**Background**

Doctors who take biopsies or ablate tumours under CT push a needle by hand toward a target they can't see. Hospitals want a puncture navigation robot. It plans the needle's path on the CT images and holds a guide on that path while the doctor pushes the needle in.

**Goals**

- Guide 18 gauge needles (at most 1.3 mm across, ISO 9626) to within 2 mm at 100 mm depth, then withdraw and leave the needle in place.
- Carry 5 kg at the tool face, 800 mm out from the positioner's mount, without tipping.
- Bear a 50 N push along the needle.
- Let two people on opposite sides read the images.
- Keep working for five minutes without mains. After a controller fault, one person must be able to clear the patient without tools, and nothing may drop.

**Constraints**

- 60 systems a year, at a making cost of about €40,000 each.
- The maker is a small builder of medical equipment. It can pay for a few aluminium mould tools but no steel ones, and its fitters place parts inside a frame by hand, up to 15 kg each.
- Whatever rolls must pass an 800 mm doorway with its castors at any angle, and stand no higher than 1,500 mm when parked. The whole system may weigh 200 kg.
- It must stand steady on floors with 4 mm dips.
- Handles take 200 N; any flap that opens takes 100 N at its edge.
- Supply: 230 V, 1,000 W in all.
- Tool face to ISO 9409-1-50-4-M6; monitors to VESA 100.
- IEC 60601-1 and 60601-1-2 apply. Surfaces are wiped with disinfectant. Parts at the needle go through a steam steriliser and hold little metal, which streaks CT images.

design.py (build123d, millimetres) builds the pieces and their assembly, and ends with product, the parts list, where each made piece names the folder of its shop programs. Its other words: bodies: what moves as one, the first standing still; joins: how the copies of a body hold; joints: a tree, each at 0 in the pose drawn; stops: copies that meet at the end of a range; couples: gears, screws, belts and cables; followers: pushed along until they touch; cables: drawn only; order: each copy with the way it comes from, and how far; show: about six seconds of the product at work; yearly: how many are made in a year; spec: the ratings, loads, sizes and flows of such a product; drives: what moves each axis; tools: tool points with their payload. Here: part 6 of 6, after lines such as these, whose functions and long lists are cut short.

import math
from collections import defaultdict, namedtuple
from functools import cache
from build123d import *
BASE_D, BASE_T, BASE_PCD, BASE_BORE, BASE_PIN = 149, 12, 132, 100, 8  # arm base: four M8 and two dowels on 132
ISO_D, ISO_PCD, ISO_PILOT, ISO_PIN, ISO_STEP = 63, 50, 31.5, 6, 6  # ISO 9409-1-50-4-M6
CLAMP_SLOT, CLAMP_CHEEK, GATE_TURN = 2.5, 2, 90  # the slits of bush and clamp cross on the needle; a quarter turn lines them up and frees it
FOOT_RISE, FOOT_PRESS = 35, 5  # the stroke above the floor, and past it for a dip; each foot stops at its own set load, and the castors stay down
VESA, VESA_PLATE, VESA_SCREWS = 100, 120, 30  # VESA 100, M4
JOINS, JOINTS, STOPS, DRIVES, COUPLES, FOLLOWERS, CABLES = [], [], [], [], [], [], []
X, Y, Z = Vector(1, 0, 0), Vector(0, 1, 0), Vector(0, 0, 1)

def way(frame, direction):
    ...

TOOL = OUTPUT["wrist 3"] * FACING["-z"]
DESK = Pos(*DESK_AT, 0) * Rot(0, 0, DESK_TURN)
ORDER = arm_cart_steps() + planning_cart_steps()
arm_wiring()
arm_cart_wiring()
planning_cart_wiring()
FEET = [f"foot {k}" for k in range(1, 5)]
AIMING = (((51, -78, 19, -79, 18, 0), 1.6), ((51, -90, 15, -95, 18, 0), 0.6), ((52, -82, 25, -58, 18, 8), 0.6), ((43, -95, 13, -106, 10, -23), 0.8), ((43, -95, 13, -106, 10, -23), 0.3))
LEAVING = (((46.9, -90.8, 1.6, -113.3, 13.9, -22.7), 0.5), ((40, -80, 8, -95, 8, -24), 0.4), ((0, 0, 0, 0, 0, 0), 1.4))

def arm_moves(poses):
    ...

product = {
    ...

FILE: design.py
    # Arm cart, 230 V, 3 A: inlet with two 4 A fuses and switch, 800 VA isolating transformer, 600 W supply (680 VA). The inlet's earth goes by
    #   separate wires to frame, cover, transformer screen and supply.
    #   Arm, 48 V: 10 A fuse and two transistors in series (the first starts softly) on the safety board; behind them the brake chopper, and red and
    #     black from joint to joint on 12 A plugs. The controller plans each move within 480 W and lets the battery charge only while the arm rests; a drive steps the voltage down, so full torque
    #     at the slow speeds near a patient takes under 3 A from this rail. Each drive board feeds its motor and brake, measures the motor's
    #     current both ways, and reads two encoders. Large: 16 A x 0.135 Nm/A x 101 x 0.7 = 153 Nm peak, and 127 Nm from 1.8 Nm continuous.
    #     Its 12.2 A at the rated load run on twice 0.75 mm2 a phase.
    #     Small: 3 A gives 28.6 Nm peak; the gear sets the rating. Whole turns are counted and stored by the controller; the brakes keep them true while it is off.
    #   Tool, 48 V, 1 A: from a fused pole of its own on wrist 3's board. The tool board ends the bus, lights the ring (12 V) and reads the guide button.
    #     The capped tool port has neither bus nor 48 V: only 5 V, 20 mA, off until asked for and behind a diode, and two inputs that bear 48 V.
    #   24 V, 10 A: converter, safety board, and from there controller and fan (3 A fuse) and the feet (7.5 A fuse). Each foot has its own 3.6 A
    #     bridge, command and 0.75 mm2 pair. Resistors limit it to 0.6 A downward, (0.6 - 0.2) / 1.8 x 1000 = 220 N, and to 1.5 A upward. So each
    #     stalls by itself and signals it, all four bear on an uneven floor, and the castors stay down. Each power lead has a plug of its own kind.
    #   Stop: the controller's two watchdog outputs pass the stop button's two contacts to two force-guided relays that hold themselves. Either one
    #     turns off its transistor, opens the feet's 24 V, and puts a resistor across the arm, so the brakes close. They pull in again only on a
    #     press of the power button, and only if both had dropped; the controller reads both stop lines and, at 24 V level, the voltage behind each switch.
    #   The three panel buttons (power and reset, feet down, feet up) and the network socket go to the controller, whose RS-485 pair runs from
    #     drive board to drive board. Each bus plug of the drive boards and the tool board has a TVS array.
    #   Release, 24 V, 1.5 A: a battery of its own, through the yellow button beside the handle. While that is held, the feet rise and the base brake's
    #     second coil is fed, past controller, relays, supplies and their fuses: with the needle gate open, the arm is swung off the patient about its
    #     upright axis and the cart is rolled away. The other brakes stay shut, so nothing drops. The brakes' levers and the feet's hexagons are for service.
    # Planning cart, 230 V, 1.7 A: inlet, 400 VA isolating transformer, backup supply, then workstation, network switch and both monitors.
    #   The workstation feeds the fan (12 V) and a USB-C lead to each touch monitor, and reads the power button, the twin USB socket behind the door
    # and the cordless keyboard. The switch joins it to two network sockets: one for the arm cart.
    #   Both mains cords and the network leads plug in from outside
    "cables": CABLES,
    "order": ORDER,
    "show": [{"light": True, "seconds": 0.3}, *arm_moves(AIMING), {"move": {"needle gate": GATE_TURN}, "seconds": 0.3}, *arm_moves(LEAVING), {"move": dict.fromkeys(FEET, FOOT_RISE), "seconds": 0.8}],
    "spec": {
        "grams": 164000,
        "volts": 230,
        "watts": 1000,
        "mates": [["Tool flange-1", f"PCD {ISO_PCD}"], ["Arm base-1", f"PCD {BASE_PCD}"], ["Monitor plate-1", f"VESA {VESA}"]],
        "loads": [{"on": "Push handle-1", "newtons": 200, "way": [0, -1, 0]}, {"on": "Handle bar-1", "newtons": 200, "way": way(DESK, -Y)},
                  {"on": "Needle clamp-1", "newtons": 50, "way": way(TOOL, X)}, {"on": "Cable hook-2", "newtons": 50, "way": [0, 0, -1]}, {"joint": "door", "newtons": 100}],
    },
}
